We sell teaching kits to schools and clubs from a catalogue. Teachers ask for a small desk robot on which pupils of 10 and over can learn to program: an ESP32 robot with two driven wheels.

1. Volume and price: 3,000 a year. Direct cost at most €25, for a catalogue price of €69.
2. Driving: forward, back, and turning on the spot. 0.25 to 0.4 m/s on desks and mats, and up a 10° ramp.
3. Size: at most 110 × 100 × 40 mm and 100 g, for the class storage tray.
4. Supply: the protected lithium pouch cell that we already stock and ship: 3.7 V, 1,000 mAh, 5 × 34 × 50 mm over all, with two crimped leads for a plug of 2 mm pitch. 90 minutes of driving on a charge.
5. USB: overnight charging and program loading through the micro USB leads in our classroom kits, from ports that give 0.5 A.
6. Controls: pupils can enter forward, back, left and right on the robot itself, without a computer, and get a sound and a coloured light in answer. It reads the colour of cards on the floor.
7. Rough use: it survives a fall from a 0.75 m desk, a hand pressing with 20 N anywhere on its top, and a wheel held still while driving.
8. Teaching: the drives and electronics are in plain view.
9. Repair: a school technician changes a drive in 10 minutes with a screwdriver and no soldering.
10. Means: we have an assembly room with hand tools, test benches, printers and a small laser cutter. Outside firms supply machining, sheet metal, springs, rubber and plastic mouldings, printed labels, die-cut parts, populated circuit boards and catalogue components.

The designer's answer:

## What the classroom asks of the drive

I budget 85 g, or 0.83 N. On the 10° ramp each 34 mm wheel needs 0.83 × sin 10° × 0.017 / 2 = 0.0012 N m. That is little, so speed and balance size the drive. The hand press is the largest static load: 20 N, nearly all on one wheel if it lands beside that wheel.

## One board as chassis

| Choice | Option | At the brief's limits | Result |
|---|---|---|---|
| Chassis | Circuit board alone | Carries the 20 N press at about 11 MPa | Taken |
| | Moulded 2 mm tray under the board | About 12 g of the 15 g spare, and a large mould | Lost on mass and cost |
| Stack | Motors on top, cell below | Top stays free for fingers | Taken |
| | Cell on top, motors below | Cell hides 17 cm² of about 57, and the caster must reach down 22 mm | Lost |
| Front support | 12.7 mm steel ball | 8.4 g, far forward | Taken |
| | 9.5 mm steel ball | Robot stands level, but the ball is 5 g lighter | Lost on balance |
| Gearbox | 51:1 | 0.32 m/s | Taken |
| | 30:1 or 100:1 | 0.55 or 0.16 m/s | Outside the speed range |

The board is 91 × 80 × 1.6 mm. Across the middle, less four 3 mm holes, the press gives 10 N × 38 mm over 79 × 1.6² / 6 = 11 MPa, which is low for FR4, good for over 300 MPa. There is no cover, so motors and electronics are in view. The wheels stand in notches 35.5 mm long and bring the width to 83 mm.

## Standing on three points

The cell lies under the axle, so the ball has to bring the centre of mass forward. I estimate it 7.7 mm ahead of the axle; the lighter ball would leave about 5 mm. The price is attitude: the half-inch caster is taller than the room under the board, and the robot stands 3.4° nose up.

Hard starts still lift the nose. Both motors together can react with 2 × 0.02 = 0.04 N m, while the weight holds down with 0.83 × 0.0077 = 0.0064 N m. The two push buttons lie 10.6 and 17.7 mm behind the axle, so pressing them does the same. I let the board's tail, 35 mm behind the axle, catch the robot after 14° of rocking. The cell must not touch first. On a pad 0.15 mm thick it stays about 0.5 mm clear; a 1 mm foam pad would put it on the floor.

The four direction keys are touch arrows etched on the board, around a point 27.5 mm ahead of the axle. They need no push, and add only surge clamps and resistors.

## Wheel drives

Each wheel has a bought N20 gearmotor, 12 × 10 mm in section, with a 3 mm D shaft.

- **Speed:** 180 rpm on the cell gives 3 × π × 0.034 = 0.32 m/s.
- **Torque:** 0.01 N m running and 0.06 × 0.2 / 0.6 = 0.02 N m stalled at the bridge's limit of 0.2 A, against 0.0012 N m needed. The gearmotor is rated for 0.06 N m stalled at 6 V, so the cell cannot overload its gears.
- **Shaft:** the wheel has no outer bearing. 20 N acting 5.7 mm from the bush gives 114 N mm / 2.65 mm³ = 43 MPa, which steel carries. The shaft's 1 mm rear journal is weaker: it reacts with 20 × 5.7 / 5.9 = 19 N, 2.4 mm from its root, so it sees 19 × 2.4 / 0.098 = 465 MPa, which bends mild steel. The supplier must confirm a hardened shaft for this load, or the wheel needs an outer bearing.
- **Held wheel:** with a fuse alone, a stalled motor draws 4.2 V / 12 ohm = 0.35 A from a full cell, but below 3.5 V less than the 0.29 A at which its resettable fuse trips. The bridge, good for 1.5 A, therefore also limits each motor to 0.2 V / 1 ohm = 0.2 A, above the 0.125 A of driving. With that 1 ohm resistor in the circuit, the limit acts down to 0.2 A × 13 ohm = 2.6 V.

A saddle bracket clamps the gearbox to the board. Pushed up by 20 N, the wheel levers about the motor's rear edge and pulls on the bracket's roof with 20 × 30.4 / 19.5 = 31 N. The roof is 1.2 mm thick and spans 12.2 mm. Taken as simply supported it sees about 33 MPa. The crush bead alone clamps with up to 35 N, or 37 MPa, under which ABS creeps. So it needs a press test after long clamping, and a thicker roof if it cracks or slackens.

## The caster

Two fingers close 0.45 mm a side over the ball. It goes in by thumb with an estimated 50 N, and about as much pulls it out. For the 8.4 g ball that equals some 600 g of shock.

## Current and leads

The USB port's 0.5 A splits into 0.2 A for charging and 0.3 A for the logic. The motors draw on the cell alone. With 0.3 A of logic and at most 0.125 A a motor, the cell lasts 1.0 / 0.55 = 1.8 h.

The slide switch cuts both logic and motors. The USB bridge runs on the logic's 3.3 V, so programs load only with the switch on; charging works either way.

The cell's leads run along its front edge and rise through a 3 mm hole to a side-entry socket. Each motor has two slack wires to its own keyed plug behind the right motor. The colour sensor goes on the underside, but isn't in the model yet. There is room for it between cell and caster, where the board is about 12 mm above the floor.

## Pieces and processes

At 6,000 brackets and 6,000 hubs a year, small two-part moulds without slides pay. Every injection moulding is shaped to draw straight.

| Piece | Material | Process | What it asks of the shape |
|---|---|---|---|
| Chassis board | FR4 | Etched, routed, reflowed | Rounded inner corners |
| Motor bracket, 2 | Clear ABS | Injection moulded | 0.6° draft, even 1.2 mm walls |
| Wheel hub, 2 | ABS | Injection moulded | Parted at mid-plane, draft both ways |
| Tyre, 2 | Silicone | Compression moulded | A bore that stretches off the core |
| Caster cup | Acetal | Injection moulded | Windows under the lips |
| Cell pad | PET tape | Die cut | Flat, round corners |
| Ball, gearmotors, cell, M2 screws and nuts | Steel and others | Bought | Standard faces |

The controller is a bought, shielded ESP32 radio module, its antenna at the rear edge. A 12 mm buzzer and one RGB lamp give the answers. The bracket screws lock by a nylon patch, because thread-locking adhesive would crack the ABS.

## Assembly and changing a drive

1. Reflow the board, then solder the buzzer.
2. Solder the leads to the motors on the bench. Lay each motor on the board, set the bracket over it, drop in two nuts and drive two M2 × 6 screws from below.
3. Plug in the motors.
4. Screw on the caster cup, then snap in the ball, which would block the driver.
5. Stretch the tyres on and press the wheels home.
6. Stick on the pad and cell from a nest that registers on the four bracket screw heads.
7. Pass the cell's leads up one at a time, seat each contact in the plug, and plug it in.

The cell clears each bracket screw head by 1 mm, so a 4.5 mm driver passes with the cell in place. After two screws and one plug, the drive lifts out with its wheel, which passes up through the notch. Spare drives carry their own leads.

## Check against the brief

- **Cost, €25:** not costed; quotes must settle it before release. The board as chassis, touch arrows, catalogue gearmotors without encoders and slide-free moulds serve it.
- **Driving and turning:** met. Without encoders, unequal motors will make it veer, and software must trim that.
- **Speed:** about 0.30 m/s at 3.5 V and 0.36 m/s at 4.2 V, scaled by voltage alone; to be measured on mats and the ramp, down to an empty cell. Software can cap the top; too slow a drive needs a lower gear ratio.
- **Ramp:** torque is ample; balance is to be tested, with gentle starts.
- **Size:** met; 91 × 83 × 34 mm, about 35 mm high with the tyres stretched on. **Mass:** open; 85 g estimated without the tray, which may add 15 g at most.
- **Stocked cell:** met; drawn at 5 × 34 × 50 mm, with a plug of 2 mm pitch.
- **90 minutes:** 1.8 h calculated; to be tested down to an empty cell.
- **Overnight charge:** met; 1,000 / 200 = 5 h plus the final taper. **Loading:** 0.2 + 0.3 A leaves nothing of the port's 0.5 A, so the draw is to be measured, and the charging current lowered if it is over.
- **Controls:** met. **Sound:** to be tested, because the 5 V buzzer runs on the cell's 3.7 V. **Light:** met down to 3.5 V, the lamp's lower limit; to be tested on a lower cell. **Colour reading:** to be tested at 12 mm.
- **Fall:** missed. The pouch cell has no skid or tray. It needs a stiff tray, borne by the board, with room for the pouch to swell and for the driver to reach the bracket screws, so that no edge or point can pierce it; the tray's wall is to be found by drop tests and the 20 N press, and its mass comes out of the 15 g spare. At the foot of the ramp the robot pitches up by 10° while its wheels are still on the flat, which leaves 1.6 mm under the cell's rear edge for both the swelling and the tray's floor. The model below has no tray yet, and no robot may go to a school before it is in and a held motor has been measured at its current limit.
- **20 N press:** open until the shaft's journal is settled, then to be tested, because of the bracket's roof and, behind the axle, the cell's tray, onto which the robot rocks back. At the nose's edge, 8.9 mm ahead of the ball, 0.83 × 39.4 / 8.9 = 3.7 N already tips the robot forward.
- **Held wheel:** to be tested. At the bridge's limit a held motor turns 0.2² × 10 ohm = 0.4 W into heat; whether it bears that for good is to be measured. If it doesn't, a larger resistor lowers the limit, which must stay above the 0.125 A of driving.
- **Plain view:** met. The brackets cover the gears, so they are moulded in clear ABS. The press and drop tests must be done on that grade, which is more brittle.
- **Drive change:** no soldering; 10 minutes to be tested.

Weak spots that stay open: the robot rocks back easily, and the cell then has only 0.5 mm to spare, so the tray will meet the floor before the board's tail does. Software must start the motors gently, and the tray must bear that contact. The ball's 50 N hold is too low for young children's toys, so the catalogue must keep the kit to pupils of 10 and over. Changing the cell means taking its contacts out of the plug, which does not pass the hole; until a larger hole lets it through, that is the maker's job.

design.py (build123d, millimetres) builds the pieces and their assembly, and ends with product, the parts list, where each made piece names the folder of its shop programs. Its other words: bodies: what moves as one, the first standing still; joins: how the copies of a body hold; joints: a tree, each at 0 in the pose drawn; holds_by: the pair that keeps a setting, or hand, or load; stops: copies that meet at the end of a range; couples: gears, screws, belts and cables; rolls: how it runs on the floor; cables: drawn only; order: each copy with the way it comes from, and how far; show: about six seconds of the product at work; along: threaded on before the wire is fixed; yearly: how many are made in a year; spec: the ratings, loads, sizes and flows of such a product; drives: what moves each axis. Part 1 of 2:

FILE: design.py
"""Robus a two-wheel ESP32 teaching robot whose circuit board is its chassis. +x is forward, +y left."""
from math import acos, asin, atan2, cos, degrees, hypot, pi, radians, sin, sqrt, tan

from build123d import *


# Chassis board: the origin is its centre; what stands on it is placed from its top face
BOARD_T = 1.6
BOARD_L, BOARD_W = 91, 80
TAIL_R, SHOULDER_R = 51, 20
AXLE_X = -10.5
NOTCH_L, NOTCH_Y = 35.5, 31.5
NOTCH_R, NOTCH_FRONT_R, NOTCH_REAR_R = 3, 2.5, 0.8
SPARE_D = 2.4
SPARE_HOLES = [(x, y) for x in (25.7, -29.7) for y in (27.1, -27.1)]
ARROW_X, ARROW_HOLE_D = 17, 3  # middle of the four touch arrows
STRAIGHT_HOLES = [(7.3, 0), (11.9, 0)]  # from the middle, in the forward and back arrows
CURVED_HOLES = [(-2.2, 8.6), (2.2, 8.8)]  # from the middle, in the turn arrows
LEAD_HOLE, LEAD_HOLE_D = (9, -7), 3

# Screws and nuts: M2
THREAD_D, THREAD_P, SCREW_HOLE_D = 2, 0.4, 2.2
HEAD_D, HEAD_H, HEAD_R = 3.5, 1.3, 0.4  # small pan head of JIS B 1111; 3.5 is its upper limit
BRACKET_SCREW_L, CASTER_SCREW_L = 6, 5
NUT_AF, NUT_H = 4, 1.6  # ISO 4032

# N20 gearmotor: z runs out along the shaft from the gearbox's front face
MOTOR_W, MOTOR_H, MOTOR_L = 12, 10, 24
MOTOR_FACE_Y = 31.6
SHAFT_D, SHAFT_FLAT = 3, 2.5  # 3 mm D shaft
CAN_WALL, CAP_T = 0.4, 1.1
CAP_BOSS_D, CAP_BOSS_H = 4.8, 1.2
DENT_X, DENT_L, DENT_Z = 2.5, 6.8, -17
TAG_X, TAG_W, TAG_T, TAG_L = 4.4, 1.5, 0.25, 1.7
CRIMP_W, CRIMP_L = 1.6, 0.7
ROTOR_D, ROTOR_SHAFT_D, ROTOR_Z, ROTOR_L = 7.6, 1, -15.5, 7
MAGNET_BORE, MAGNET_W, MAGNET_L = 8.2, 6.4, 9
COMMUTATOR_D, COMMUTATOR_Z, COMMUTATOR_L = 2, -21.7, 1.8
GEARBOX_L, PLATE_T, MID_PLATE_Z = 9, 0.8, -6
POST_D, POST_AT = 2.2, (4.5, -3.4)
BUSH_D, BUSH_H = 4, 0.7
MOTOR_SCREW_D, MOTOR_SCREW_X = 1.6, 4.5
MODULE, BACKLASH = 0.15, 0.015
STAGES = [(15, 32), (14, 33), (13, 35), (10, 38)]  # pinion and wheel of each stage
STAGE_Z = [(-7, -6.1), (-5.1, -4.2), (-3.9, -2.9), (-2.6, -0.9)]  # faces of each wheel
PIN_D, PIN_ANGLE, JOURNAL_D, RUNNING_PLAY = 0.8, 30, 1, 0.04
RATIO = 1
for pinion_teeth, wheel_teeth in STAGES:
    RATIO *= wheel_teeth / pinion_teeth  # 51.4 : 1

# Motor bracket
BRACKET_W, BRACKET_L, BRACKET_ROOF, BRACKET_EDGE_R = 14.8, 12, 1.2, 0.6
BRACKET_PLAY, DRAFT = 0.2, 0.6
MOUTH_L, MOUTH_LEAN = 1, 3  # the edges of both open ends lean, so that the mould's halves shut there without rubbing
GRIP_W, GRIP_H = 0.5, 0.2  # crush bead under the roof
EAR_PITCH, EAR_D, EAR_H, EAR_ROOT_R = 19.8, 6.8, 2.9, 1.2
EAR_Y = 27.8
NUT_PLAY = 0.2
RIB_W, RIB_T, RIB_H = 6.4, 0.9, 0.7

# Wheel
WHEEL_D, WHEEL_W, TRACK = 34, 7, 76
RIM_D, RIM_T, BOSS_D = 28, 1.5, 7.8
SPOKES, SPOKE_W, SPOKE_FLARE = 3, 1.5, 7  # width as if at the axis, and each flank's angle
WINDOW_RIM_R, WINDOW_BOSS_R, WINDOW_EDGE_R = 3, 1, 0.4
SLIT_W, BORE_GRIP, LEAD_IN = 1, 0.01, 0.3
CRUSH_R, CRUSH_H, CRUSH_L, CRUSH_ANGLES = 0.35, 0.12, 2, (-45, -135)  # ribs in the bore
BEAD_W, BEAD_H = 2, 0.6  # keeps the tyre on
TREAD_RIBS, TREAD_DEPTH = 90, 0.2
TYRE_STRETCH = 0.9  # on the diameter

# Caster: z runs down from the board's underside
CASTER_X, CASTER_PITCH = 36.6, 13.5
BALL_D, BALL_Z, BALL_PLAY = 12.7, 6.9, 0.1  # half-inch ball
CUP_H, FLANGE_T = 10, 1.3
CUP_D, CUP_TIP_D = 14.7, 14
CUP_EAR_D, EAR_BLEND_R, FINGER_R = 4.4, 4, 3.5
CUP_GAP = HEAD_D + 0.5  # at the flange, where it is narrowest: passes the screw heads
LIP_D, LIP_MOUTH_D = 11.8, 12.3  # the lips close 0.45 a side over the ball
LIP_WINDOW_D, LIP_WINDOW_W, SHUT_OFF = 10, 8.6, 3  # a window in the flange under each lip, and the lean of its flanks
SEAT_HOLE_D, ROOT_R = 5, 0.6

# Cell 503450: 5 x 34 x 50 over all, with its protection board under the tape
CELL_W, CELL_L, CELL_T, CELL_R = 34, 50, 5, 1.8
CELL_X = -12
TAPE_L, TAPE_T = 10, 0.05
TERRACE_L, GUARD_W, GUARD_L, GUARD_T = 4, 28, 3.2, 1.6
PAD_T, PAD_R = 0.15, 3  # so thin that the board's tail meets the floor before the cell does
LEAD_D = 0.8

# Motor leads: two wires from each motor's tags to a JST SH plug, in a top-entry socket behind the right motor
MOTOR_WIRE_D, MOTOR_WIRE_R = 0.7, 2.4  # 28 AWG, and its least bend
MOTOR_SOCKETS_AT = [(-25.8, -21.8, 90), (-34, -21.8, 90)]  # left motor, right motor
SH_W, SH_T, SH_H, SH_PITCH = 4, 2.9, 4.25, 1  # JST BM02B-SRSS-TB
SH_PLUG_W, SH_PLUG_T, SH_PLUG_IN, SH_MATED_H, SH_KEY = 3, 1.8, 3, 6.3, 0.5  # JST SHR-02V-S-B

# The larger soldered parts: place (x, y, angle) and sizes
RADIO_AT, RADIO_L, RADIO_W, RADIO_T, RADIO_H = (-31.8, 0, 0), 25.5, 18, 0.8, 3.1
SHIELD_L, SHIELD_W, SHIELD_X, RADIO_PITCH = 17.6, 15.8, 2.8, 1.27
BUZZER_AT, BUZZER_D, BUZZER_H, BUZZER_PITCH, BUZZER_HOLE_D = (15.4, 31.8, 0), 12, 8.6, 5, 1
USB_X, USB_W, USB_H, USB_WALL, USB_PITCH = 13.2, 7.5, 2.45, 0.3, 0.65  # micro USB B, mouth 6.9 x 1.85
USB_BACK, USB_FRONT, USB_LIP, USB_FLARE = 2.9, 2.15, 0.6, 25  # Amphenol 10118193, measured from its two legs
USB_LEG_PITCH, USB_SLOT_W, USB_SLOT_L = 6.6, 0.5, 1.2
USB_INSET = 1.45
SOCKET_AT, SOCKET_W, SOCKET_L, SOCKET_H = (8.8, -23.2, 0), 7.9, 6, 5.5  # JST PH, side entry
PLUG_W, PLUG_H, PLUG_IN, PLUG_OUT, PLUG_PITCH, PLUG_Z = 5.8, 3.6, 4.8, 1.2, 2, 2.9
BULK_AT, BULK_D, BULK_H = (-5.5, -1, 90), 6.3, 6.6
FILTER_AT, FILTER_D, FILTER_H = (0.7, -17.3, 0), 4, 5.6
CAN_BASE_H = 0.9
BUTTONS_AT, BUTTON_W, BUTTON_H = [(-28.2, 15, 90), (-21.1, 15, 90)], 5.1, 1.5
PLUNGER_D, PLUNGER_TOP, PLUNGER_TRAVEL = 1.7, 4, 0.25
SWITCH_ANGLE, SWITCH_INSET = 20, 2.2
SWITCH_L, SWITCH_W, SWITCH_H, SWITCH_TRAVEL = 6.7, 2.6, 1.4, 1.5
KNOB_W, KNOB_L, KNOB_T = 1.3, 1.7, 0.9
PEG_D, PEG_PITCH = 0.9, 3
ARROW_W, ARROW_TAIL, ARROW_NECK, ARROW_TIP, ARROW_HEAD = 3.9, 5.4, 11.6, 18, 7.2  # along a straight arrow, from the middle
TURN_CENTRE, TURN_R, TURN_FROM, TURN_TO = (-0.4, 15.9), 7.6, -121, -33  # the turn arrow's arc
LAMP_AT, LAMP_W, LAMP_H, LENS_D = (ARROW_X, 0, 90), 5, 1.6, 3.8

# Sizes that follow
PAD_W, PAD_L = CELL_W - 2 * CELL_R, CELL_L - TAPE_L - CELL_R
USB_AT = (USB_X, USB_INSET - BOARD_W / 2, 0)
TAIL_X = TAIL_R - BOARD_L / 2
AXLE_Z = MOTOR_H / 2
FLAT_Z = TRACK / 2 - WHEEL_W / 2 - MOTOR_FACE_Y  # the flat's shoulder stops the hub
SHAFT_L = FLAT_Z + WHEEL_W
SWITCH_AT = (TAIL_X - (TAIL_R - SWITCH_INSET) * cos(radians(SWITCH_ANGLE)), -(TAIL_R - SWITCH_INSET) * sin(radians(SWITCH_ANGLE)), SWITCH_ANGLE - 90)
BRACKET_HOLES = [(AXLE_X + a * EAR_PITCH / 2, b * EAR_Y) for b in (1, -1) for a in (1, -1)]
CASTER_HOLES = [(CASTER_X, b * CASTER_PITCH / 2) for b in (1, -1)]
ARROW_HOLES = [(ARROW_X + s * x, y) for s in (1, -1) for x, y in STRAIGHT_HOLES] + [(ARROW_X + x, s * y) for s in (1, -1) for x, y in CURVED_HOLES]
TAG_Y = MOTOR_FACE_Y - MOTOR_L - TAG_L / 2
ROOM_R = BALL_D / 2 + BALL_PLAY
LIP_Z = BALL_Z + sqrt(ROOM_R**2 - (LIP_D / 2) ** 2)
BALL_AHEAD, BALL_BELOW = CASTER_X - AXLE_X, AXLE_Z + BOARD_T + BALL_Z
# The half-inch caster is taller than the room under the board, so the robot stands nose up by 3.4 degrees.
NOSE_UP = degrees(atan2(BALL_BELOW, BALL_AHEAD) - asin((WHEEL_D - BALL_D) / 2 / hypot(BALL_AHEAD, BALL_BELOW)))
LOW, HIGH = (Align.CENTER, Align.CENTER, Align.MIN), (Align.CENTER, Align.CENTER, Align.MAX)


def polar(radius, angle):
    return radius * cos(radians(angle)), radius * sin(radians(angle))


PIN_A = polar(MODULE * sum(STAGES[0]) / 2, PIN_ANGLE)
PIN_B = polar(MODULE * sum(STAGES[2]) / 2, PIN_ANGLE + 180)


def near(shapes, x, y):
    """The shape nearest to x, y, or to its mirror image across the centre line: one from each side."""
    return [shapes.sort_by_distance((x, s * y, 0))[0] for s in (1, -1)]


def board_outline():
    with BuildSketch() as outline:
        Circle(BOARD_L / 2)
        Rectangle(BOARD_L, BOARD_W, mode=Mode.INTERSECT)
        fillet([v for v in outline.vertices() if v.X > 0 and abs(v.Y) > NOTCH_Y], SHOULDER_R)
        with Locations((AXLE_X, 0)):
            Rectangle(BOARD_L, 2 * BOARD_W, align=(Align.MAX, Align.CENTER), mode=Mode.SUBTRACT)
        with BuildSketch(mode=Mode.PRIVATE) as tail:
            with Locations((TAIL_X, 0)):
                Circle(TAIL_R)
            with Locations((AXLE_X, 0)):
                Rectangle(BOARD_L, BOARD_W, align=(Align.MAX, Align.CENTER), mode=Mode.INTERSECT)
        add(tail.sketch)
        with Locations(*[(AXLE_X, s * (NOTCH_Y + NOTCH_L / 2)) for s in (1, -1)]):
            RectangleRounded(NOTCH_L, NOTCH_L, NOTCH_R, mode=Mode.SUBTRACT)
        fillet(near(outline.vertices(), AXLE_X + NOTCH_L / 2, BOARD_W / 2), NOTCH_FRONT_R)
        fillet(near(outline.vertices(), AXLE_X - NOTCH_L / 2, BOARD_W / 2), NOTCH_REAR_R)
    return outline.sketch


def make_board():
    """The bare chassis board."""
    with BuildPart() as board:
        extrude(board_outline(), BOARD_T)
        for places, d in ((SPARE_HOLES, SPARE_D), (ARROW_HOLES, ARROW_HOLE_D), ([LEAD_HOLE], LEAD_HOLE_D), (BRACKET_HOLES + CASTER_HOLES, SCREW_HOLE_D)):
            with Locations(*places):
                Hole(d / 2)
        for (x, y, angle), pitch, d in ((BUZZER_AT, BUZZER_PITCH, BUZZER_HOLE_D), (SWITCH_AT, PEG_PITCH, PEG_D)):
            with Locations(Location((x, y), angle)), GridLocations(pitch, 0, 2, 1):
                Hole(d / 2)
        with BuildSketch(), Locations(USB_AT[:2]), GridLocations(USB_LEG_PITCH, 0, 2, 1):
            SlotOverall(USB_SLOT_L, USB_SLOT_W, rotation=90)
        extrude(amount=BOARD_T, mode=Mode.SUBTRACT)
    return board.part


def bracket_tunnel():
    """The room for the 12 x 10 section of an N20 gearmotor."""
    with BuildPart() as tunnel:
        with BuildSketch(Plane.XY.offset(MOTOR_H)):
            Rectangle(MOTOR_W + BRACKET_PLAY, 3 * BRACKET_L)
        extrude(amount=-MOTOR_H, taper=-DRAFT)
        fillet(tunnel.edges().filter_by(Axis.Y).group_by(Axis.Z)[-1], BRACKET_EDGE_R / 2)
    return tunnel.part


def bracket_mouths():
    """The room at both open ends. It chamfers each wall's inner edge, from nothing at the roof to 0.4 at the board."""
    with BuildPart() as mouths:
        for z in (0, MOTOR_H):
            lean = (MOTOR_H - z) * tan(radians(MOUTH_LEAN))
            edge, end = (MOTOR_W + BRACKET_PLAY) / 2 + lean, -z * tan(radians(DRAFT))
            half = [(edge - MOUTH_L, end - MOUTH_L), (edge, end), (edge, MOUTH_L + lean)]
            with BuildSketch(Plane.XY.offset(z)):
                Polygon(*half, *[(-x, y) for x, y in half[::-1]], align=None)
        loft(ruled=True)
        mirror(about=Plane.XZ.offset(BRACKET_L / 2))
    return mouths.part


def make_bracket():
    """Saddle over the gearbox. The origin lies on the board, under the gearbox's front face; +y is outward."""
    ear_y = EAR_Y - MOTOR_FACE_Y
    with BuildPart() as ears:
        with BuildSketch() as plan, Locations((0, ear_y)):
            SlotCenterToCenter(EAR_PITCH, EAR_D)
            Rectangle(BRACKET_W - BRACKET_EDGE_R, EAR_D / 2 + 2 * EAR_ROOT_R, align=(Align.CENTER, Align.MAX))
            fillet([v for v in plan.vertices() if abs(v.Y - ear_y + EAR_D / 2) < 0.01 and abs(v.X) < BRACKET_W / 2], EAR_ROOT_R)
        extrude(amount=EAR_H)
        draft(ears.faces().filter_by(lambda f: abs(f.normal_at().Z) < 0.5), Plane.XY, DRAFT)
        fillet(ears.edges().group_by(Axis.Z)[-1], BRACKET_EDGE_R / 2)
    with BuildPart() as bracket:
        with BuildSketch():
            Rectangle(BRACKET_W, BRACKET_L, align=(Align.CENTER, Align.MAX))
        extrude(amount=MOTOR_H + BRACKET_ROOF, taper=DRAFT)
        fillet(bracket.edges().filter_by(lambda e: e.center().Z > 1), BRACKET_EDGE_R)
        add(ears.part)
        add(bracket_tunnel(), mode=Mode.SUBTRACT)
        add(bracket_mouths(), mode=Mode.SUBTRACT)
        # This bead is drawn into the gearbox's plates; it bows the roof and crushes, and so clamps with 20 to 35 N
        with BuildSketch(Plane.XY.offset(MOTOR_H)):
            Rectangle(GRIP_W, GEARBOX_L, align=(Align.CENTER, Align.MAX))
        extrude(amount=-GRIP_H, taper=30)
        # Two ribs stand against the inner faces of the gearbox's end plates
        inset = PLATE_T + RIB_T / 2 + BRACKET_PLAY / 2
        with BuildSketch(Plane.XY.offset(MOTOR_H)), Locations((0, -inset), (0, inset - GEARBOX_L)):
            Rectangle(RIB_W, RIB_T)
        extrude(amount=-RIB_H, taper=2 * DRAFT)
        with BuildSketch(Plane.XY.offset(EAR_H - NUT_H)), Locations((0, ear_y)), GridLocations(EAR_PITCH, 0, 2, 1):
            RegularPolygon((NUT_AF + NUT_PLAY) / 2, 6, major_radius=False, rotation=30)
        extrude(amount=NUT_H, taper=-DRAFT, mode=Mode.SUBTRACT)
        with Locations((0, ear_y)), GridLocations(EAR_PITCH, 0, 2, 1):
            Cylinder(SCREW_HOLE_D / 2, EAR_H, align=LOW, mode=Mode.SUBTRACT)
    return bracket.part


def d_section(d, over_flat):
    with BuildSketch() as section:
        Circle(d / 2)
        with Locations((0, over_flat - d / 2)):
            Rectangle(d, d, align=(Align.CENTER, Align.MIN), mode=Mode.SUBTRACT)
    return section.sketch


def hub_windows():
    """The three openings between the flared spokes, at the wheel's mid-plane."""
    flare = SPOKE_W / 2 + RIM_D / 2 * tan(radians(SPOKE_FLARE))
    with BuildSketch() as windows:
        Circle(RIM_D / 2 - RIM_T)
        Circle(BOSS_D / 2, mode=Mode.SUBTRACT)
        with PolarLocations(0, SPOKES, start_angle=90):
            Polygon((0, -SPOKE_W / 2), (RIM_D / 2, -flare), (RIM_D / 2, flare), (0, SPOKE_W / 2), align=None, mode=Mode.SUBTRACT)
        fillet([v for v in windows.vertices() if hypot(v.X, v.Y) < BOSS_D and abs(v.Y) > 0.01], WINDOW_BOSS_R)
        fillet([v for v in windows.vertices() if hypot(v.X, v.Y) > BOSS_D and abs(v.Y) > 0.01], WINDOW_RIM_R)
    return windows.sketch


def make_hub():
    """Three-spoke hub, parted at its mid-plane. Two crush ribs in the slit boss force the 3 mm D shaft against the flat; a thumb presses it on."""
    rim, half = RIM_D / 2, WHEEL_W / 2
    lean = half * tan(radians(DRAFT))
    with BuildPart() as hub:
        with BuildSketch(Plane.XZ):
            Polygon((0, 0), (rim + BEAD_H, 0), (rim + BEAD_H - lean, BEAD_W / 2), (rim, BEAD_W / 2), (rim - lean, half), (0, half), align=None)
        revolve(axis=Axis.Z)
        extrude(hub_windows(), half, taper=-DRAFT, mode=Mode.SUBTRACT)
        fillet([e for w in hub.faces().sort_by(Axis.Z)[-1].inner_wires() for e in w.edges()], WINDOW_EDGE_R)
        mirror(about=Plane.XY)
        extrude(d_section(SHAFT_D - BORE_GRIP, SHAFT_FLAT - BORE_GRIP), half, both=True, mode=Mode.SUBTRACT)
        chamfer(hub.faces().sort_by(Axis.Z)[0].inner_wires().sort_by(SortBy.LENGTH)[0].edges(), LEAD_IN)
        with Locations(*[polar(SHAFT_D / 2 + CRUSH_R - CRUSH_H, angle) for angle in CRUSH_ANGLES]):
            Cylinder(CRUSH_R, CRUSH_L)
            with Locations(Pos(Z=CRUSH_L / 2), Pos(Z=-CRUSH_L / 2) * Rot(X=180)):
                Cone(CRUSH_R, CRUSH_R / 3, half - CRUSH_L / 2 - LEAD_IN, align=LOW)
        Box(SLIT_W, BOSS_D, WHEEL_W, align=(Align.CENTER, Align.MAX, Align.CENTER), mode=Mode.SUBTRACT)
    return hub.part


def tyre_bore():
    """The tyre's inside: a groove for the rim's bead, and a lead-in at each side."""
    bore, half, lead = (RIM_D - TYRE_STRETCH) / 2, WHEEL_W / 2, TYRE_STRETCH / 2
    with BuildPart() as inside:
        with BuildSketch(Plane.XZ):
            Polygon((0, 0), (bore + BEAD_H, 0), (bore + BEAD_H, BEAD_W / 2), (bore, BEAD_W / 2), (bore, half - lead), (bore + lead, half), (0, half), align=None)
            mirror(about=Plane.XZ)
        revolve(axis=Axis.Z)
    return inside.part


def make_tyre():
    """Silicone ring with fine cross ribs, drawn a little smaller than the rim that it is stretched on."""
    pitch, root = 360 / TREAD_RIBS, WHEEL_D / 2 - TREAD_DEPTH
    with BuildPart() as tyre:
        with BuildSketch():
            with BuildLine():
                for k in range(TREAD_RIBS):
                    crest = k * pitch - 90
                    ThreePointArc(polar(root, crest - pitch / 2), polar(WHEEL_D / 2, crest), polar(root, crest + pitch / 2))
            make_face()
        extrude(amount=WHEEL_W / 2, both=True)
        add(tyre_bore(), mode=Mode.SUBTRACT)
    return tyre.part


def lip_band():
    """The band across the cup in which the two lips and their windows lie."""
    with BuildPart() as band:
        with BuildSketch():
            Rectangle(2 * CUP_D, LIP_WINDOW_W)
        extrude(amount=CUP_H, taper=SHUT_OFF)
    return band.part


def lip_windows():
    """The room under each lip, open through the flange."""
    with BuildPart() as windows:
        with BuildSketch(Plane.XZ):
            with BuildLine():
                Polyline((LIP_D / 2, LIP_Z), (LIP_WINDOW_D / 2 + LIP_Z * tan(radians(SHUT_OFF)), LIP_Z), (LIP_WINDOW_D / 2, 0), (ROOM_R + BALL_Z * tan(radians(DRAFT)), 0), (ROOM_R, BALL_Z))
                RadiusArc((LIP_D / 2, LIP_Z), (ROOM_R, BALL_Z), ROOM_R)
            make_face()
        revolve(axis=Axis.Z)
        add(lip_band(), mode=Mode.INTERSECT)
    return windows.part


def make_caster_cup():
    """Flange with a ball seat, and two curved fingers whose lips close over the ball. A thumb snaps the ball in with about 50 N, and as much pulls it out."""
    slope = tan(radians(DRAFT))
    lean, flare = BALL_Z * slope, 2 * (CUP_H - FLANGE_T) * slope
    foot, mouth = ROOM_R - (BALL_Z - FLANGE_T) * slope, ROOM_R + (CUP_H - BALL_Z) * slope
    with BuildPart() as lips:
        with BuildSketch(Plane.XZ):
            with BuildLine():
                Polyline((ROOM_R, BALL_Z), (CUP_TIP_D / 2 - lean, BALL_Z), (CUP_TIP_D / 2 - lean, CUP_H), (LIP_MOUTH_D / 2, CUP_H), (LIP_D / 2, LIP_Z))
                RadiusArc((LIP_D / 2, LIP_Z), (ROOM_R, BALL_Z), ROOM_R)
            make_face()
        revolve(axis=Axis.Z)
        add(lip_band(), mode=Mode.INTERSECT)
    with BuildPart() as cup:
        with BuildSketch(Plane.XZ) as section:
            with BuildLine():
                Polyline((CUP_TIP_D / 2, CUP_H), (mouth, CUP_H), (foot, FLANGE_T), (0, FLANGE_T), (0, 0), (CUP_D / 2, 0), (CUP_D / 2 - lean, BALL_Z))
                TangentArc((CUP_D / 2 - lean, BALL_Z), (CUP_TIP_D / 2, CUP_H), tangent=(-lean, BALL_Z))
            make_face()
            fillet(section.vertices().sort_by_distance((foot, FLANGE_T))[0], ROOT_R)
        revolve(axis=Axis.Z)
        add(lips.part)
        # The gaps between the fingers let the screws and the driver down to the ears.
        with BuildSketch(Plane.XZ) as gap:
            half = [(CUP_GAP / 2, FLANGE_T), (CUP_GAP / 2 + flare, CUP_H), (CUP_D, CUP_H), (CUP_D, CUP_H + FLANGE_T)]
            Polygon(*half, *[(-x, z) for x, z in half[::-1]], align=None)
            fillet([v for v in gap.vertices() if abs(v.Y - CUP_H) < 0.01 and abs(v.X) < CUP_GAP], FINGER_R)
        extrude(amount=CUP_D, both=True, mode=Mode.SUBTRACT)
        with BuildSketch() as flange:
            SlotCenterToCenter(CASTER_PITCH, CUP_EAR_D, rotation=90)
            Circle(CUP_D / 2 - lean)
            fillet([v for v in flange.vertices() if abs(hypot(v.X, v.Y) - CUP_D / 2 + lean) < 0.01 and abs(v.Y) > 1], EAR_BLEND_R)
        extrude(amount=FLANGE_T)
        add(lip_windows(), mode=Mode.SUBTRACT)
        with Locations((0, 0, BALL_Z)):
            Sphere(BALL_D / 2, mode=Mode.SUBTRACT)
        Hole(SEAT_HOLE_D / 2)
        with GridLocations(0, CASTER_PITCH, 1, 2):
            Cylinder(SCREW_HOLE_D / 2, FLANGE_T, align=LOW, mode=Mode.SUBTRACT)
    return cup.part


def make_cell_pad():
    """Double-sided polyester tape over the whole bare upper face of the pouch; it holds and insulates it"""
    with BuildPart() as pad:
        with BuildSketch():
            RectangleRounded(PAD_W, PAD_L, PAD_R)
        extrude(amount=PAD_T)
    return pad.part


# Bought: fasteners and ball


def make_screw(length):
    with BuildPart() as screw:
        Cylinder(HEAD_D / 2, HEAD_H, align=LOW)
        fillet(screw.edges().sort_by(Axis.Z)[-1], HEAD_R)
        with Locations((0, 0, HEAD_H)), PolarLocations(0, 2, angular_range=180):
            Box(2.2, 0.45, 0.8, align=HIGH, mode=Mode.SUBTRACT)
        Cylinder(THREAD_D / 2, length, align=HIGH)
        chamfer(screw.edges().sort_by(Axis.Z)[0], THREAD_P / 2)
    return screw.part


def make_nut():
    with BuildPart() as nut:
        Cylinder(NUT_AF / sqrt(3), NUT_H, align=LOW)
        chamfer(nut.edges().filter_by(GeomType.CIRCLE), 0.2)
        with BuildSketch():
            RegularPolygon(NUT_AF / 2, 6, major_radius=False, rotation=30)
        extrude(amount=NUT_H, mode=Mode.INTERSECT)
        Hole(THREAD_D / 2)
    return nut.part


def make_ball():
    with BuildPart() as ball:
        Sphere(BALL_D / 2)
    return ball.part


# Bought: the gearmotor, part by part


def can_section(inset=0):
    with BuildSketch() as section:
        Circle(MOTOR_W / 2 - inset)
        Rectangle(MOTOR_W, MOTOR_H - 2 * inset, mode=Mode.INTERSECT)
    return section.sketch


def crimp_tabs():
    """Where the can's two tabs fold into the end cap."""
    with BuildPart() as tabs:
        with Locations((0, 0, CAP_T - MOTOR_L)), GridLocations(MOTOR_W, 0, 2, 1):
            Box(2 * CAN_WALL, CRIMP_W, CRIMP_L, align=HIGH)
        Cylinder(MOTOR_W / 2, 2 * MOTOR_L, mode=Mode.INTERSECT)
    return tabs.part


def make_motor_can():
    length = MOTOR_L - CAP_T - GEARBOX_L
    with BuildPart() as can:
        extrude(Pos(Z=-GEARBOX_L) * can_section(), -length)
        extrude(Pos(Z=-GEARBOX_L - PLATE_T) * can_section(CAN_WALL), -length, mode=Mode.SUBTRACT)
        add(crimp_tabs())
        with Locations((0, 0, -GEARBOX_L)):
            Cylinder(BUSH_D / 2, PLATE_T, align=LOW)
            with GridLocations(2 * MOTOR_SCREW_X, 0, 2, 1):
                Cylinder(MOTOR_SCREW_D / 2, PLATE_T, align=HIGH, mode=Mode.SUBTRACT)
        Hole((ROTOR_SHAFT_D + RUNNING_PLAY) / 2, 2 * MOTOR_L)
        with Locations((0, 0, DENT_Z)), GridLocations(2 * DENT_X, MOTOR_H, 2, 2):
            Box(CAN_WALL, CAN_WALL, DENT_L, mode=Mode.SUBTRACT)
    return can.part


def make_motor_cap():
    with BuildPart() as cap:
        extrude(Pos(Z=-MOTOR_L) * can_section(), CAP_T)
        with Locations((0, 0, -MOTOR_L)):
            Cylinder(CAP_BOSS_D / 2, CAP_BOSS_H, align=HIGH)
        fillet(cap.edges().sort_by(Axis.Z)[0], 0.3)
        with Locations((0, 0, -MOTOR_L - CAP_BOSS_H)):
            Cylinder(ROTOR_SHAFT_D, 0.4, align=LOW, mode=Mode.SUBTRACT)
        Hole((ROTOR_SHAFT_D + RUNNING_PLAY) / 2, 2 * MOTOR_L)
        add(crimp_tabs(), mode=Mode.SUBTRACT)
        with Locations((0, 0, -MOTOR_L)), GridLocations(2 * TAG_X, 0, 2, 1):
            Box(TAG_T, TAG_W, CAP_T, align=LOW, mode=Mode.SUBTRACT)
    return cap.part


def make_motor_brush():
    """Solder tag and its leaf brush, which lies on the commutator."""
    top = COMMUTATOR_Z + COMMUTATOR_L / 4
    with BuildPart() as brush:
        with Locations((TAG_X, 0, top)):
            Box(TAG_T, TAG_W, top + MOTOR_L + TAG_L, align=HIGH)
        with BuildSketch(Plane.XY.offset(top)):
            Polygon((TAG_X, TAG_W / 2 - 0.15), (TAG_X, TAG_W / 2), (1, COMMUTATOR_D / 2 + 0.15), (-0.6, COMMUTATOR_D / 2 + 0.15), (-0.6, COMMUTATOR_D / 2), (1, COMMUTATOR_D / 2), align=None)
        extrude(amount=-COMMUTATOR_L / 2)
        with Locations((TAG_X, 0, -MOTOR_L - TAG_L / 2)):
            Cylinder(0.25, 1, rotation=(0, 90, 0), mode=Mode.SUBTRACT)
    return brush.part


def make_motor_magnet():
    with BuildPart() as magnet:
        with BuildSketch(Plane.XY.offset(ROTOR_Z)):
            Circle(MOTOR_W / 2 - CAN_WALL)
            Circle(MAGNET_BORE / 2, mode=Mode.SUBTRACT)
            Rectangle(MOTOR_W, MAGNET_W, align=(Align.MIN, Align.CENTER), mode=Mode.INTERSECT)
        extrude(amount=MAGNET_L / 2, both=True)
    return magnet.part


def gear_section(stage, wheel, toward):
    """Involute teeth of a stage's pinion or wheel. A pinion's tooth, or a wheel's gap, points toward its mate."""
    teeth = STAGES[stage][wheel]
    shift = (17 - STAGES[stage][0]) / 20 * (-1 if wheel else 1)
    pitch_r, pressure = MODULE * teeth / 2, radians(20)
    base, tip, root = pitch_r * cos(pressure), pitch_r + MODULE * (1 + shift), pitch_r - MODULE * (1.25 - shift)
    thick = MODULE * (pi / 2 + 2 * shift * tan(pressure)) - BACKLASH
    involute = lambda a: tan(a) - a
    half = lambda r: degrees(thick / 2 / pitch_r + involute(pressure) - involute(acos(min(base / r, 1))))
    radii = (root, (max(base, root) + tip) / 2, tip)
    with BuildSketch() as section:
        with BuildLine():
            for k in range(teeth):
                a = toward + (k + wheel / 2) * 360 / teeth
                rise, fall = ([polar(r, a + s * half(r)) for r in radii] for s in (-1, 1))
                ThreePointArc(*rise)
                Line(rise[-1], fall[-1])
                ThreePointArc(*fall[::-1])
                Line(fall[0], polar(root, a + 360 / teeth - half(root)))
        make_face()
    return section.sketch


def make_motor_rotor():
    """Shaft, three-slot iron and commutator."""
    with BuildPart() as rotor:
        with BuildSketch(Plane.XY.offset(ROTOR_Z)):
            Circle(ROTOR_D / 2)
            Circle(ROTOR_D / 2 - 0.5, mode=Mode.SUBTRACT)
            with PolarLocations(ROTOR_D / 2, 3, start_angle=60):
                Rectangle(2, 1, mode=Mode.SUBTRACT)
            with PolarLocations(0, 3):
                Rectangle(ROTOR_D / 2 - 0.2, 1, align=(Align.MIN, Align.CENTER))
            Circle(1)
        extrude(amount=ROTOR_L / 2, both=True)
        with Locations((0, 0, STAGE_Z[0][1])):
            Cylinder(ROTOR_SHAFT_D / 2, STAGE_Z[0][1] + MOTOR_L + CAP_BOSS_H - 0.1, align=HIGH)
        with Locations((0, 0, -GEARBOX_L - PLATE_T - 0.1)):
            Cylinder(COMMUTATOR_D / 2, 0.5, align=HIGH)  # thrust washer
        with Locations((0, 0, CAP_T - MOTOR_L + 0.1)):
            Cylinder(COMMUTATOR_D / 2, COMMUTATOR_Z + COMMUTATOR_L / 2 + MOTOR_L - CAP_T, align=LOW)
    return rotor.part


def make_motor_coil():
    """The winding on one of the three poles."""
    with BuildPart() as coil:
        with BuildSketch(Plane.YZ.offset(1.1)), Locations((0, ROTOR_Z)):
            RectangleRounded(3, ROTOR_L + 2, 1)
            Rectangle(1, ROTOR_L, mode=Mode.SUBTRACT)
        extrude(amount=1.8)
    return coil.part


def make_motor_pinion():
    with BuildPart() as pinion:
        extrude(Pos(Z=STAGE_Z[0][1]) * gear_section(0, False, PIN_ANGLE), -1.8)
        Hole(ROTOR_SHAFT_D / 2, GEARBOX_L)
    return pinion.part


def make_gearbox_frame():
    """Three brass plates on two posts, with the output bush."""
    with BuildPart() as frame:
        for z in (-GEARBOX_L, MID_PLATE_Z, -PLATE_T):
            with BuildSketch(Plane.XY.offset(z)):
                RectangleRounded(MOTOR_W, MOTOR_H, 0.6)
            extrude(amount=PLATE_T)
        with Locations(POST_AT, (-POST_AT[0], -POST_AT[1])):
            Cylinder(POST_D / 2, GEARBOX_L, align=HIGH)
        Cylinder(BUSH_D / 2, BUSH_H, align=LOW)
        Cylinder((SHAFT_D + RUNNING_PLAY) / 2, 2 * PLATE_T, mode=Mode.SUBTRACT)
        Hole((JOURNAL_D + RUNNING_PLAY) / 2, GEARBOX_L)
        with Locations(PIN_A):
            Hole(PIN_D / 2, GEARBOX_L)
        with Locations(PIN_B):
            Hole(PIN_D / 2, -MID_PLATE_Z)
        with Locations((*PIN_A, MID_PLATE_Z)):
            Cylinder(MODULE * (STAGES[1][0] + 4) / 2, PLATE_T, align=LOW, mode=Mode.SUBTRACT)
        with Locations((0, 0, -GEARBOX_L)):
            Cylinder(BUSH_D / 2, PLATE_T, align=LOW, mode=Mode.SUBTRACT)
            with GridLocations(2 * MOTOR_SCREW_X, 0, 2, 1):
                Cylinder(MOTOR_SCREW_D / 2, PLATE_T, align=LOW, mode=Mode.SUBTRACT)
    return frame.part


def make_gearbox_screw():
    with BuildPart() as screw:
        Cylinder(1.2, 0.5, align=LOW)
        with Locations((0, 0, 0.5)):
            Box(2.4, 0.3, 0.25, align=HIGH, mode=Mode.SUBTRACT)
        Cylinder(MOTOR_SCREW_D / 2, 2 * PLATE_T, align=HIGH)
    return screw.part


def make_gear_pin(foot, stage):
    """A fixed pin from its plate to the front one; its collars keep the gear in place."""
    with BuildPart() as pin:
        Cylinder(PIN_D / 2, -foot, align=HIGH)
        with Locations((0, 0, STAGE_Z[stage][0] - 0.1)):
            Cylinder(PIN_D * 0.75, 0.2, align=HIGH)
        if stage == 0:
            with Locations((0, 0, STAGE_Z[1][1] + 0.2)):
                Cylinder(PIN_D * 0.75, 0.2, align=LOW)
    return pin.part


def make_cluster_gear(stage, mate_before, mate_after, bore):
    """The wheel of one stage with the pinion of the next."""
    (z0, z1), top = STAGE_Z[stage], STAGE_Z[stage + 1][1] + 0.05
    with BuildPart() as gear:
        extrude(Pos(Z=z0) * gear_section(stage, True, mate_before), z1 - z0)
        extrude(Pos(Z=z1) * gear_section(stage + 1, False, mate_after), top - z1)
        Hole((bore + RUNNING_PLAY) / 2, GEARBOX_L)
    return gear.part


def make_output_shaft():
    """Output gear and D shaft; the second cluster gear idles on its rear journal."""
    z0, z1 = STAGE_Z[3]
    with BuildPart() as shaft:
        extrude(Pos(Z=FLAT_Z) * d_section(SHAFT_D, SHAFT_FLAT), SHAFT_L - FLAT_Z)
        chamfer(shaft.edges().group_by(Axis.Z)[-1], 0.2)
        with Locations((0, 0, z1)):
            Cylinder(SHAFT_D / 2, FLAT_Z - z1, align=LOW)
            Cylinder(JOURNAL_D / 2, z1 - MID_PLATE_Z - 0.1, align=HIGH)
        with Locations((0, 0, z0)):
            Cylinder(JOURNAL_D * 0.75, 0.2, align=HIGH)
        extrude(Pos(Z=z0) * gear_section(3, True, PIN_ANGLE + 180), z1 - z0)
    return shaft.part


# Bought: the cell. z = 0 is the upper face, y = 0 the plain end.


def pouch_body(grow=0):
    with BuildPart() as body:
        with Locations((0, -grow, grow)):
            Box(CELL_W + 2 * grow, CELL_L + 2 * grow, CELL_T + 2 * grow, align=(Align.CENTER, Align.MIN, Align.MAX))
        fillet(body.edges(), CELL_R + grow)
    return body.part


def make_cell():
    """The pouch; its sealed end is a thin terrace that carries the protection board."""
    with BuildPart() as cell:
        add(pouch_body())
        with Locations((0, CELL_L - TERRACE_L, 0)):
            Box(CELL_W, TERRACE_L, CELL_T - CELL_R, align=(Align.CENTER, Align.MIN, Align.MAX), mode=Mode.SUBTRACT)
    return cell.part


def make_cell_guard():
    with BuildPart() as guard:
        with Locations((0, CELL_L - TERRACE_L, CELL_R - CELL_T)):
            Box(GUARD_W, GUARD_L, GUARD_T / 2, align=(Align.CENTER, Align.MIN, Align.MIN))
            with Locations((0, GUARD_L / 2, 0)), GridLocations(6, 0, 2, 1):
                Box(3, 1.8, GUARD_T, align=LOW)
    return guard.part


def make_cell_tape():
    with BuildPart() as tape:
        add(pouch_body(TAPE_T))
        add(pouch_body(), mode=Mode.SUBTRACT)
        split(bisect_by=Plane.ZX.offset(CELL_L - TAPE_L))
    return tape.part


# Bought: the larger soldered parts. z = 0 is the board's top face.


def make_radio_board():
    """The module's own board, with castellated pads and its meander antenna."""
    with BuildPart() as radio:
        Box(RADIO_L, RADIO_W, RADIO_T, align=LOW)
        with Locations((RADIO_L / 2 - 1.5 - 6.5 * RADIO_PITCH, 0)), GridLocations(RADIO_PITCH, RADIO_W, 14, 2):
            Hole(0.3)
        with Locations((RADIO_L / 2, 0)), GridLocations(0, RADIO_PITCH, 1, 10):
            Hole(0.3)
        with BuildSketch(Plane.XY.offset(RADIO_T)):
            with BuildLine():
                Polyline((-7.4, -7.4), (-11.8, -7.4), (-11.8, -3), (-9.2, -3), (-9.2, -0.6), (-11.8, -0.6), (-11.8, 2), (-9.2, 2), (-9.2, 4.4), (-11.8, 4.4), (-11.8, 7.4), (-7.4, 7.4))
                offset(amount=0.2, kind=Kind.INTERSECTION)
            make_face()
        extrude(amount=0.05)
    return radio.part


def make_radio_shield():
    with BuildPart() as shield:
        with Locations((SHIELD_X, 0, RADIO_T)):
            Box(SHIELD_L, SHIELD_W, RADIO_H - RADIO_T, align=LOW)
            fillet(shield.edges().filter_by(lambda e: e.center().Z > RADIO_T + 0.1), 0.3)
            Box(SHIELD_L - 0.5, SHIELD_W - 0.5, RADIO_H - RADIO_T - 0.25, align=LOW, mode=Mode.SUBTRACT)
            with Locations((SHIELD_L / 2 - 2.6, 3.4 - SHIELD_W / 2)):
                Hole(0.4, RADIO_H)
    return shield.part


def make_radio_chips():
    """Processor, flash memory and crystal under the shield"""
    with BuildPart() as chips:
        for x, y, length, width, high in ((2, -2.5, 6, 6, 0.9), (7.5, 4, 5.3, 5.3, 1.6), (-2.5, 4, 3.2, 2.5, 0.7)):
            with Locations((x, y, RADIO_T)):
                Box(length, width, high, align=LOW)
        with Locations((SHIELD_X, 0, RADIO_T)):
            Box(SHIELD_L - 2, SHIELD_W - 2, 0.05, align=LOW)
    return chips.part


def make_buzzer():
    with BuildPart() as buzzer:
        Cylinder(BUZZER_D / 2, BUZZER_H, align=LOW)
        fillet(buzzer.edges().sort_by(Axis.Z)[-1], 0.2)
        with Locations((0, 0, 2.2)):
            Torus(BUZZER_D / 2, 0.15, mode=Mode.SUBTRACT)
        with Locations((0, 0, BUZZER_H)):
            Hole(1, 2.5)
    return buzzer.part


def make_buzzer_pin():
    with BuildPart() as pin:
        Cylinder(0.4, BOARD_T + 1.2, align=HIGH)
    return pin.part


def usb_section(inset):
    w, low, high, cut = USB_W / 2 - inset, inset, USB_H - inset, 1.05 - inset / 2
    with BuildSketch(Plane.XZ) as section:
        Polygon((cut - w, low), (w - cut, low), (w, low + cut), (w, high), (-w, high), (-w, low + cut), align=None)
        fillet(section.vertices(), 0.5 - inset)
    return section.sketch


def make_usb_shell():
    """The origin lies between its two legs; the mouth faces -y."""
    with BuildPart() as shell:
        extrude(Pos(Y=USB_BACK) * usb_section(0), USB_BACK + USB_FRONT, dir=(0, -1, 0))
        with GridLocations(USB_LEG_PITCH, 0, 2, 1):
            Box(USB_WALL, USB_SLOT_L - 0.4, BOARD_T)  # legs
        with Locations((0, USB_BACK - 0.5, 0)), GridLocations(USB_LEG_PITCH, 0, 2, 1):
            Box(USB_W - USB_LEG_PITCH, 1, 1, align=LOW)  # rear solder tabs
        for x, z, turn, length in ((0, USB_H, 0, 6.2), (0, 0, 180, 5), (USB_W / 2, 1.6, 90, 0.8), (-USB_W / 2, 1.6, -90, 0.8)):
            with Locations(Pos(x, -USB_FRONT, z) * Rot(Y=turn) * Rot(X=-USB_FLARE) * Pos(Y=USB_WALL / 2)):
                Box(length, USB_LIP + USB_WALL / 2, USB_WALL, align=(Align.CENTER, Align.MAX, Align.MAX))  # flared lips
        extrude(usb_section(USB_WALL), USB_BACK + USB_FRONT, both=True, mode=Mode.SUBTRACT)
        with Locations((0, 0.2, USB_H)), GridLocations(4.6, 0, 2, 1):
            Box(0.7, 1.2, 2 * USB_WALL, mode=Mode.SUBTRACT)  # latch windows
        with Locations((0, USB_BACK, USB_H)), GridLocations(3, 0, 2, 1):
            Box(0.8, 1.2, 2 * USB_WALL, mode=Mode.SUBTRACT)
        with Locations((0, USB_BACK - 1.6, 1.4)), GridLocations(USB_W, 0, 2, 1):
            Box(2 * USB_WALL, 0.4, 0.8, mode=Mode.SUBTRACT)  # side lances
    return shell.part


def make_usb_tongue():
    tip, height, thick = 0.4 - USB_FRONT, 1.55, 0.6
    with BuildPart() as tongue:
        extrude(Pos(Y=USB_BACK) * usb_section(USB_WALL), 1.4, dir=(0, -1, 0))
        with Locations((0, tip, height)):
            Box(5, USB_BACK - tip, thick, align=(Align.CENTER, Align.MIN, Align.CENTER))
        with Locations((0, tip, height - thick / 2)), GridLocations(USB_PITCH, 0, 5, 1):
            Box(0.3, 3, thick, align=(Align.CENTER, Align.MIN, Align.CENTER), mode=Mode.SUBTRACT)  # the five contacts' beds
    return tongue.part


def make_socket():
    """The mouth faces +y."""
    with BuildPart() as socket:
        Box(SOCKET_W, SOCKET_L, SOCKET_H, align=LOW)
        with Locations((0, -SOCKET_L / 2, 0)), GridLocations(SOCKET_W - 1, 0, 2, 1):
            Box(1, 3.2, 3.2, align=LOW)
        chamfer(socket.edges().filter_by(Axis.X).group_by(Axis.Y)[0].group_by(Axis.Z)[-1], 0.6)
        with Locations((0, SOCKET_L / 2, PLUG_Z)):
            Box(PLUG_W, 2 * PLUG_IN, PLUG_H, mode=Mode.SUBTRACT)
        with Locations((0, -0.9, SOCKET_H)), GridLocations(3.2, 0, 2, 1):
            Box(0.9, 3.8, SOCKET_H - PLUG_Z, align=HIGH, mode=Mode.SUBTRACT)  # latch slots
        with Locations((0, 0, 3.6)), GridLocations(SOCKET_W, 0, 2, 1):
            Box(0.6, SOCKET_L, 0.6, mode=Mode.SUBTRACT)
        with Locations((0, 0, PLUG_Z)), GridLocations(PLUG_PITCH, 0, 2, 1):
            Box(0.5, SOCKET_L, 0.5, mode=Mode.SUBTRACT)
    return socket.part


def make_socket_pin():
    back = -SOCKET_L / 2
    with BuildPart() as pin:
        with BuildSketch(Plane.YZ):
            Polygon((back - 2.6, 0), (back, 0), (back, PLUG_Z - 0.25), (1.5, PLUG_Z - 0.25), (1.5, PLUG_Z + 0.25), (back - 0.5, PLUG_Z + 0.25), (back - 0.5, 0.4), (back - 2.6, 0.4), align=None)
        extrude(amount=0.25, both=True)
    return pin.part


def make_plug():
    """Keyed by the two ribs that run in the socket's slots."""
    with BuildPart() as plug:
        with Locations((0, SOCKET_L / 2, PLUG_Z)):
            Box(PLUG_W, PLUG_IN, PLUG_H, align=(Align.CENTER, Align.MAX, Align.CENTER))
            with Locations((0, 0, 0.2)):
                Box(PLUG_W + 1, PLUG_OUT, PLUG_H + 1, align=(Align.CENTER, Align.MIN, Align.CENTER))
        with Locations((0, -0.4, PLUG_Z + PLUG_H / 2)), GridLocations(3.2, 0, 2, 1):
            Box(0.7, 2.6, 0.3, align=LOW)
        with Locations((0, 0, PLUG_Z)), GridLocations(PLUG_PITCH, 0, 2, 1):
            Box(0.5, SOCKET_L, 0.5, mode=Mode.SUBTRACT)
        with Locations((0, SOCKET_L / 2 + PLUG_OUT, PLUG_Z)), GridLocations(PLUG_PITCH, 0, 2, 1):
            Box(1.3, 2 * PLUG_OUT, 1.6, mode=Mode.SUBTRACT)
    return plug.part


def motor_plug_nose():
    """What enters the socket. The two ribs lie off centre, so it goes in one way round only."""
    with BuildPart() as nose:
        with Locations((0, 0, SH_H)):
            Box(SH_PLUG_W, SH_PLUG_T, SH_PLUG_IN, align=HIGH)
        with Locations((0, SH_KEY, SH_H)):
            Box(SH_PLUG_W + SH_KEY, SH_KEY, SH_PLUG_IN, align=HIGH)
    return nose.part


def make_motor_socket():
    """Top entry; its two solder tails lie toward -y"""
    with BuildPart() as socket:
        Box(SH_W, SH_T, SH_H, align=LOW)
        add(motor_plug_nose(), mode=Mode.SUBTRACT)
        with Locations((0, -SH_T / 2, 0)), GridLocations(SH_PITCH, 0, 2, 1):
            Box(0.2, 1.4, 0.2, align=LOW)
        with Locations((0, -SH_T / 2, SH_H - SH_PLUG_IN / 2)):
            Box(SH_PITCH, SH_T, SH_PITCH, mode=Mode.SUBTRACT)  # window for the plug's detent
    return socket.part


def make_motor_plug():
    """With a head to grip, and a detent that clicks into the socket's window"""
    with BuildPart() as plug:
        add(motor_plug_nose())
        with Locations((0, 0, SH_H)):
            Box(SH_W, SH_T, SH_MATED_H - SH_H, align=LOW)
        with Locations((0, -SH_PLUG_T / 2, SH_H - SH_PLUG_IN / 2)):
            Cylinder(0.3, SH_PITCH - 0.2, rotation=(0, 90, 0))
        with Locations((0, 0, SH_MATED_H)), GridLocations(SH_PITCH, 0, 2, 1):
            Box(MOTOR_WIRE_D + 0.1, 1.2, SH_MATED_H - SH_H, align=HIGH, mode=Mode.SUBTRACT)
    return plug.part


def make_capacitor_can(d, high):
    with BuildPart() as can:
        with Locations((0, 0, CAN_BASE_H)):
            Cylinder(d / 2, high - CAN_BASE_H, align=LOW)
        fillet(can.edges().sort_by(Axis.Z)[-1], d / 12)
    return can.part


def make_capacitor_base(d):
    with BuildPart() as base:
        Box(d + 0.3, d + 0.3, CAN_BASE_H, align=LOW)
        chamfer(base.edges().filter_by(Axis.Z).group_by(Axis.X)[0], d / 6)
    return base.part


def make_button():
    with BuildPart() as button:
        Box(BUTTON_W, BUTTON_W, BUTTON_H, align=LOW)
        chamfer(button.edges().filter_by(Axis.Z), 0.3)
        with GridLocations(BUTTON_W + 0.6, 3.75, 2, 2):
            Box(0.9, 0.55, 0.25, align=LOW)
        with Locations((0, 0, BUTTON_H)):
            Hole(PLUNGER_D / 2 + 0.05, 0.4)
        with Locations((0, 0, BUTTON_H - 0.3)):
            Cylinder(PLUNGER_D, 0.4 + PLUNGER_TRAVEL, align=HIGH, mode=Mode.SUBTRACT)
    return button.part


def make_plunger():
    with BuildPart() as plunger:
        with Locations((0, 0, BUTTON_H - 0.3)):
            Cylinder(PLUNGER_D / 2, PLUNGER_TOP - BUTTON_H + 0.3, align=LOW)
            Cylinder(PLUNGER_D - 0.05, 0.4, align=HIGH)
        fillet(plunger.edges().sort_by(Axis.Z)[-1], 0.2)
    return plunger.part


def make_switch():
    """The knob's side faces -y."""
    with BuildPart() as switch:
        Box(SWITCH_L, SWITCH_W, SWITCH_H, align=LOW)
        with GridLocations(PEG_PITCH, 0, 2, 1):
            Cylinder(PEG_D / 2 - 0.05, 0.5, align=HIGH)
        with Locations((0, 0, SWITCH_H / 2)):
            Box(3 + SWITCH_TRAVEL, SWITCH_W - 0.7, KNOB_T + 0.1, mode=Mode.SUBTRACT)
            Box(KNOB_W + SWITCH_TRAVEL + 0.1, SWITCH_W, KNOB_T + 0.1, align=(Align.CENTER, Align.MAX, Align.CENTER), mode=Mode.SUBTRACT)
    return switch.part


def make_knob():
    with BuildPart() as knob:
        with Locations((SWITCH_TRAVEL / 2, 0, SWITCH_H / 2)):
            Box(3, SWITCH_W - 0.8, KNOB_T)
            Box(KNOB_W, SWITCH_W / 2 + KNOB_L, KNOB_T, align=(Align.CENTER, Align.MAX, Align.CENTER))
    return knob.part


def make_lamp():
    with BuildPart() as lamp:
        Box(LAMP_W, LAMP_W, LAMP_H, align=LOW)
        with Locations((0, 0, LAMP_H)):
            Cone(LENS_D / 2 - 0.2, LENS_D / 2, 0.2, align=HIGH, mode=Mode.SUBTRACT)
        with GridLocations(LAMP_W, 1.6, 2, 3):
            Box(0.5, 0.9, 0.8, align=LOW)
    return lamp.part


# Places
CHASSIS = Pos(AXLE_X, 0, WHEEL_D / 2) * Rot(0, -NOSE_UP, 0) * Pos(-AXLE_X, 0, -AXLE_Z)
UNDERSIDE = CHASSIS * Pos(Z=-BOARD_T)

SIDES = [CHASSIS * Pos(AXLE_X, 0) * Rot(Z=turn) for turn in (0, 180)]  # left, right: +y is outward
MOTORS = [side * Pos(0, MOTOR_FACE_Y, AXLE_Z) * Rot(90, 180, 0) for side in SIDES]
WHEELS = [motor * Pos(Z=TRACK / 2 - MOTOR_FACE_Y) for motor in MOTORS]
CASTER = UNDERSIDE * Pos(CASTER_X, 0) * Rot(180, 0, 0)
CELL = UNDERSIDE * Pos(CELL_X, -CELL_L / 2, -PAD_T)


def on_board(x, y, angle):
    return CHASSIS * Location((x, y), angle)


if __name__ == "__main__":
    bracket, hub, tyre, nut = make_bracket(), make_hub(), make_tyre(), make_nut()
    bracket_screw, caster_screw = make_screw(BRACKET_SCREW_L), make_screw(CASTER_SCREW_L)
    can, cap, brush, magnet = make_motor_can(), make_motor_cap(), make_motor_brush(), make_motor_magnet()
    rotor, coil, pinion = make_motor_rotor(), make_motor_coil(), make_motor_pinion()
    frame, gearbox_screw, shaft = make_gearbox_frame(), make_gearbox_screw(), make_output_shaft()
    long_pin, short_pin = make_gear_pin(-GEARBOX_L, 0), make_gear_pin(MID_PLATE_Z, 2)
    first_gear = make_cluster_gear(0, PIN_ANGLE + 180, PIN_ANGLE + 180, PIN_D)
    second_gear = make_cluster_gear(1, PIN_ANGLE, PIN_ANGLE + 180, JOURNAL_D)
    third_gear = make_cluster_gear(2, PIN_ANGLE, PIN_ANGLE, PIN_D)
    buzzer_pin, socket_pin, button, plunger = make_buzzer_pin(), make_socket_pin(), make_button(), make_plunger()
    motor_socket, motor_plug = make_motor_socket(), make_motor_plug()
    assembly = Compound(children=[
        UNDERSIDE * make_board(),  # Chassis board-1
        *[side * Pos(Y=MOTOR_FACE_Y) * bracket for side in SIDES],  # Motor bracket
        *[UNDERSIDE * Pos(*at) * Rot(180, 0, 0) * bracket_screw for at in BRACKET_HOLES],  # Bracket screw
        *[CHASSIS * Pos(*at, EAR_H - NUT_H) * nut for at in BRACKET_HOLES],  # Nut
        *[wheel * hub for wheel in WHEELS],  # Wheel hub
        *[wheel * tyre for wheel in WHEELS],  # Tyre
        CASTER * make_caster_cup(),  # Caster cup-1
        CASTER * Pos(Z=BALL_Z) * make_ball(),  # Caster ball-1
        *[UNDERSIDE * Pos(*at, -FLANGE_T) * Rot(180, 0, 0) * caster_screw for at in CASTER_HOLES],  # Caster screw
        *[CHASSIS * Pos(*at) * Rot(Z=30) * nut for at in CASTER_HOLES],  # Nut
        *[motor * can for motor in MOTORS],  # Motor can
        *[motor * cap for motor in MOTORS],  # Motor end cap
        *[motor * Rot(Z=turn) * brush for motor in MOTORS for turn in (0, 180)],  # Motor brush
        *[motor * Rot(Z=turn) * magnet for motor in MOTORS for turn in (0, 180)],  # Motor magnet
        *[motor * rotor for motor in MOTORS],  # Motor rotor
        *[motor * Rot(Z=turn) * coil for motor in MOTORS for turn in (0, 120, 240)],  # Motor coil
        *[motor * pinion for motor in MOTORS],  # Motor pinion
        *[motor * frame for motor in MOTORS],  # Gearbox frame
        *[motor * Pos(s * MOTOR_SCREW_X, 0, PLATE_T - GEARBOX_L) * gearbox_screw for motor in MOTORS for s in (1, -1)],  # Gearbox screw
        *[motor * Pos(*PIN_A) * long_pin for motor in MOTORS],  # Long gear pin
        *[motor * Pos(*PIN_B) * short_pin for motor in MOTORS],  # Short gear pin
        *[motor * Pos(*PIN_A) * first_gear for motor in MOTORS],  # First gear
        *[motor * second_gear for motor in MOTORS],  # Second gear
        *[motor * Pos(*PIN_B) * third_gear for motor in MOTORS],  # Third gear
        *[motor * shaft for motor in MOTORS],  # Output shaft
        CELL * Pos(Y=CELL_R + PAD_L / 2) * make_cell_pad(),  # Cell pad-1
        CELL * make_cell(),  # Cell-1
        CELL * make_cell_guard(),  # Cell protection board-1
        CELL * make_cell_tape(),  # Cell tape-1
        on_board(*RADIO_AT) * make_radio_board(),  # Radio module-1
        on_board(*RADIO_AT) * make_radio_chips(),  # Radio chips-1
        on_board(*RADIO_AT) * make_radio_shield(),  # Radio shield-1
        on_board(*BUZZER_AT) * make_buzzer(),  # Buzzer-1
        *[on_board(*BUZZER_AT) * Pos(X=s * BUZZER_PITCH / 2) * buzzer_pin for s in (1, -1)],  # Buzzer pin
        on_board(*USB_AT) * make_usb_shell(),  # USB socket-1
        on_board(*USB_AT) * make_usb_tongue(),  # USB tongue-1
        on_board(*SOCKET_AT) * make_socket(),  # Cell socket-1
        *[on_board(*SOCKET_AT) * Pos(X=s * PLUG_PITCH / 2) * socket_pin for s in (1, -1)],  # Socket pin
        on_board(*SOCKET_AT) * make_plug(),  # Cell plug-1
        *[on_board(*at) * motor_socket for at in MOTOR_SOCKETS_AT],  # Motor socket
        *[on_board(*at) * motor_plug for at in MOTOR_SOCKETS_AT],  # Motor plug
        on_board(*BULK_AT) * make_capacitor_can(BULK_D, BULK_H),  # Bulk capacitor-1
        on_board(*BULK_AT) * make_capacitor_base(BULK_D),  # Bulk capacitor base-1
        on_board(*FILTER_AT) * make_capacitor_can(FILTER_D, FILTER_H),  # Filter capacitor-1
        on_board(*FILTER_AT) * make_capacitor_base(FILTER_D),  # Filter capacitor base-1
        *[on_board(*at) * button for at in BUTTONS_AT],  # Push button
        *[on_board(*at) * plunger for at in BUTTONS_AT],  # Button plunger
        on_board(*SWITCH_AT) * make_switch(),  # Power switch-1
        on_board(*SWITCH_AT) * make_knob(),  # Switch knob-1
        on_board(*LAMP_AT) * make_lamp(),  # RGB LED-1
    ])


def point(place, x=0, y=0, z=0):
    return [round(v, 4) for v in (place * Pos(x, y, z)).position]


def way(place, x=0, y=0, z=0):
    return [round(v, 6) for v in (place * Pos(x, y, z)).position - place.position]


def unit(name, **parts):
    """The pieces of one bought unit: piece=(finish, material, grams)."""
    return {piece.replace("_", " "): {"bought": name, "finish": finish, "material": material, "grams": grams} for piece, (finish, material, grams) in parts.items()}


def screw(name, length, grams):
    thread = {"male": True, "d": THREAD_D, "pitch": THREAD_P, "from": [0, 0, 0], "to": [0, 0, -length]}
    return {"bought": name, "finish": "zinc steel", "material": "steel", "grams": grams, "threads": [thread]}


def copies(k, *pieces):
    counted = [p if isinstance(p, tuple) else (p, 1) for p in pieces]
    return [f"{name}-{k * n + i + 1}" for name, n in counted for i in range(n)]


def wire(d, colour, *route):
    return {"d": d, "finish": f"{colour} plastic", "through": [["chassis", point(CHASSIS, *at), way(CHASSIS, *toward)] for at, toward in route]}


def cell_lead(colour, s):
    """From the taped end, along the cell's front edge, up through the board and into the plug."""
    r, x, y = 3.2 * LEAD_D, LEAD_HOLE[0] + s * 0.6, CELL_L / 2 - TAPE_L + 2 + s * 0.6
    low = -BOARD_T - PAD_T - CELL_T / 2
    plug_x, plug_y = SOCKET_AT[0] + s * PLUG_PITCH / 2, SOCKET_AT[1] + SOCKET_L / 2
    return wire(LEAD_D, colour, ((CELL_X + CELL_W / 2 + TAPE_T, y, low), (1, 0, 0)), ((x - r, y, low), (1, 0, 0)), ((x, y - r, low), (0, -1, 0)),
                ((x, LEAD_HOLE[1] + r + 0.6, low), (0, -1, 0)), ((x, LEAD_HOLE[1], -BOARD_T / 2), (0, 0, 1)), ((x, LEAD_HOLE[1] - r - 0.6, PLUG_Z), (0, -1, 0)), ((plug_x, plug_y, PLUG_Z), (0, -1, 0)))
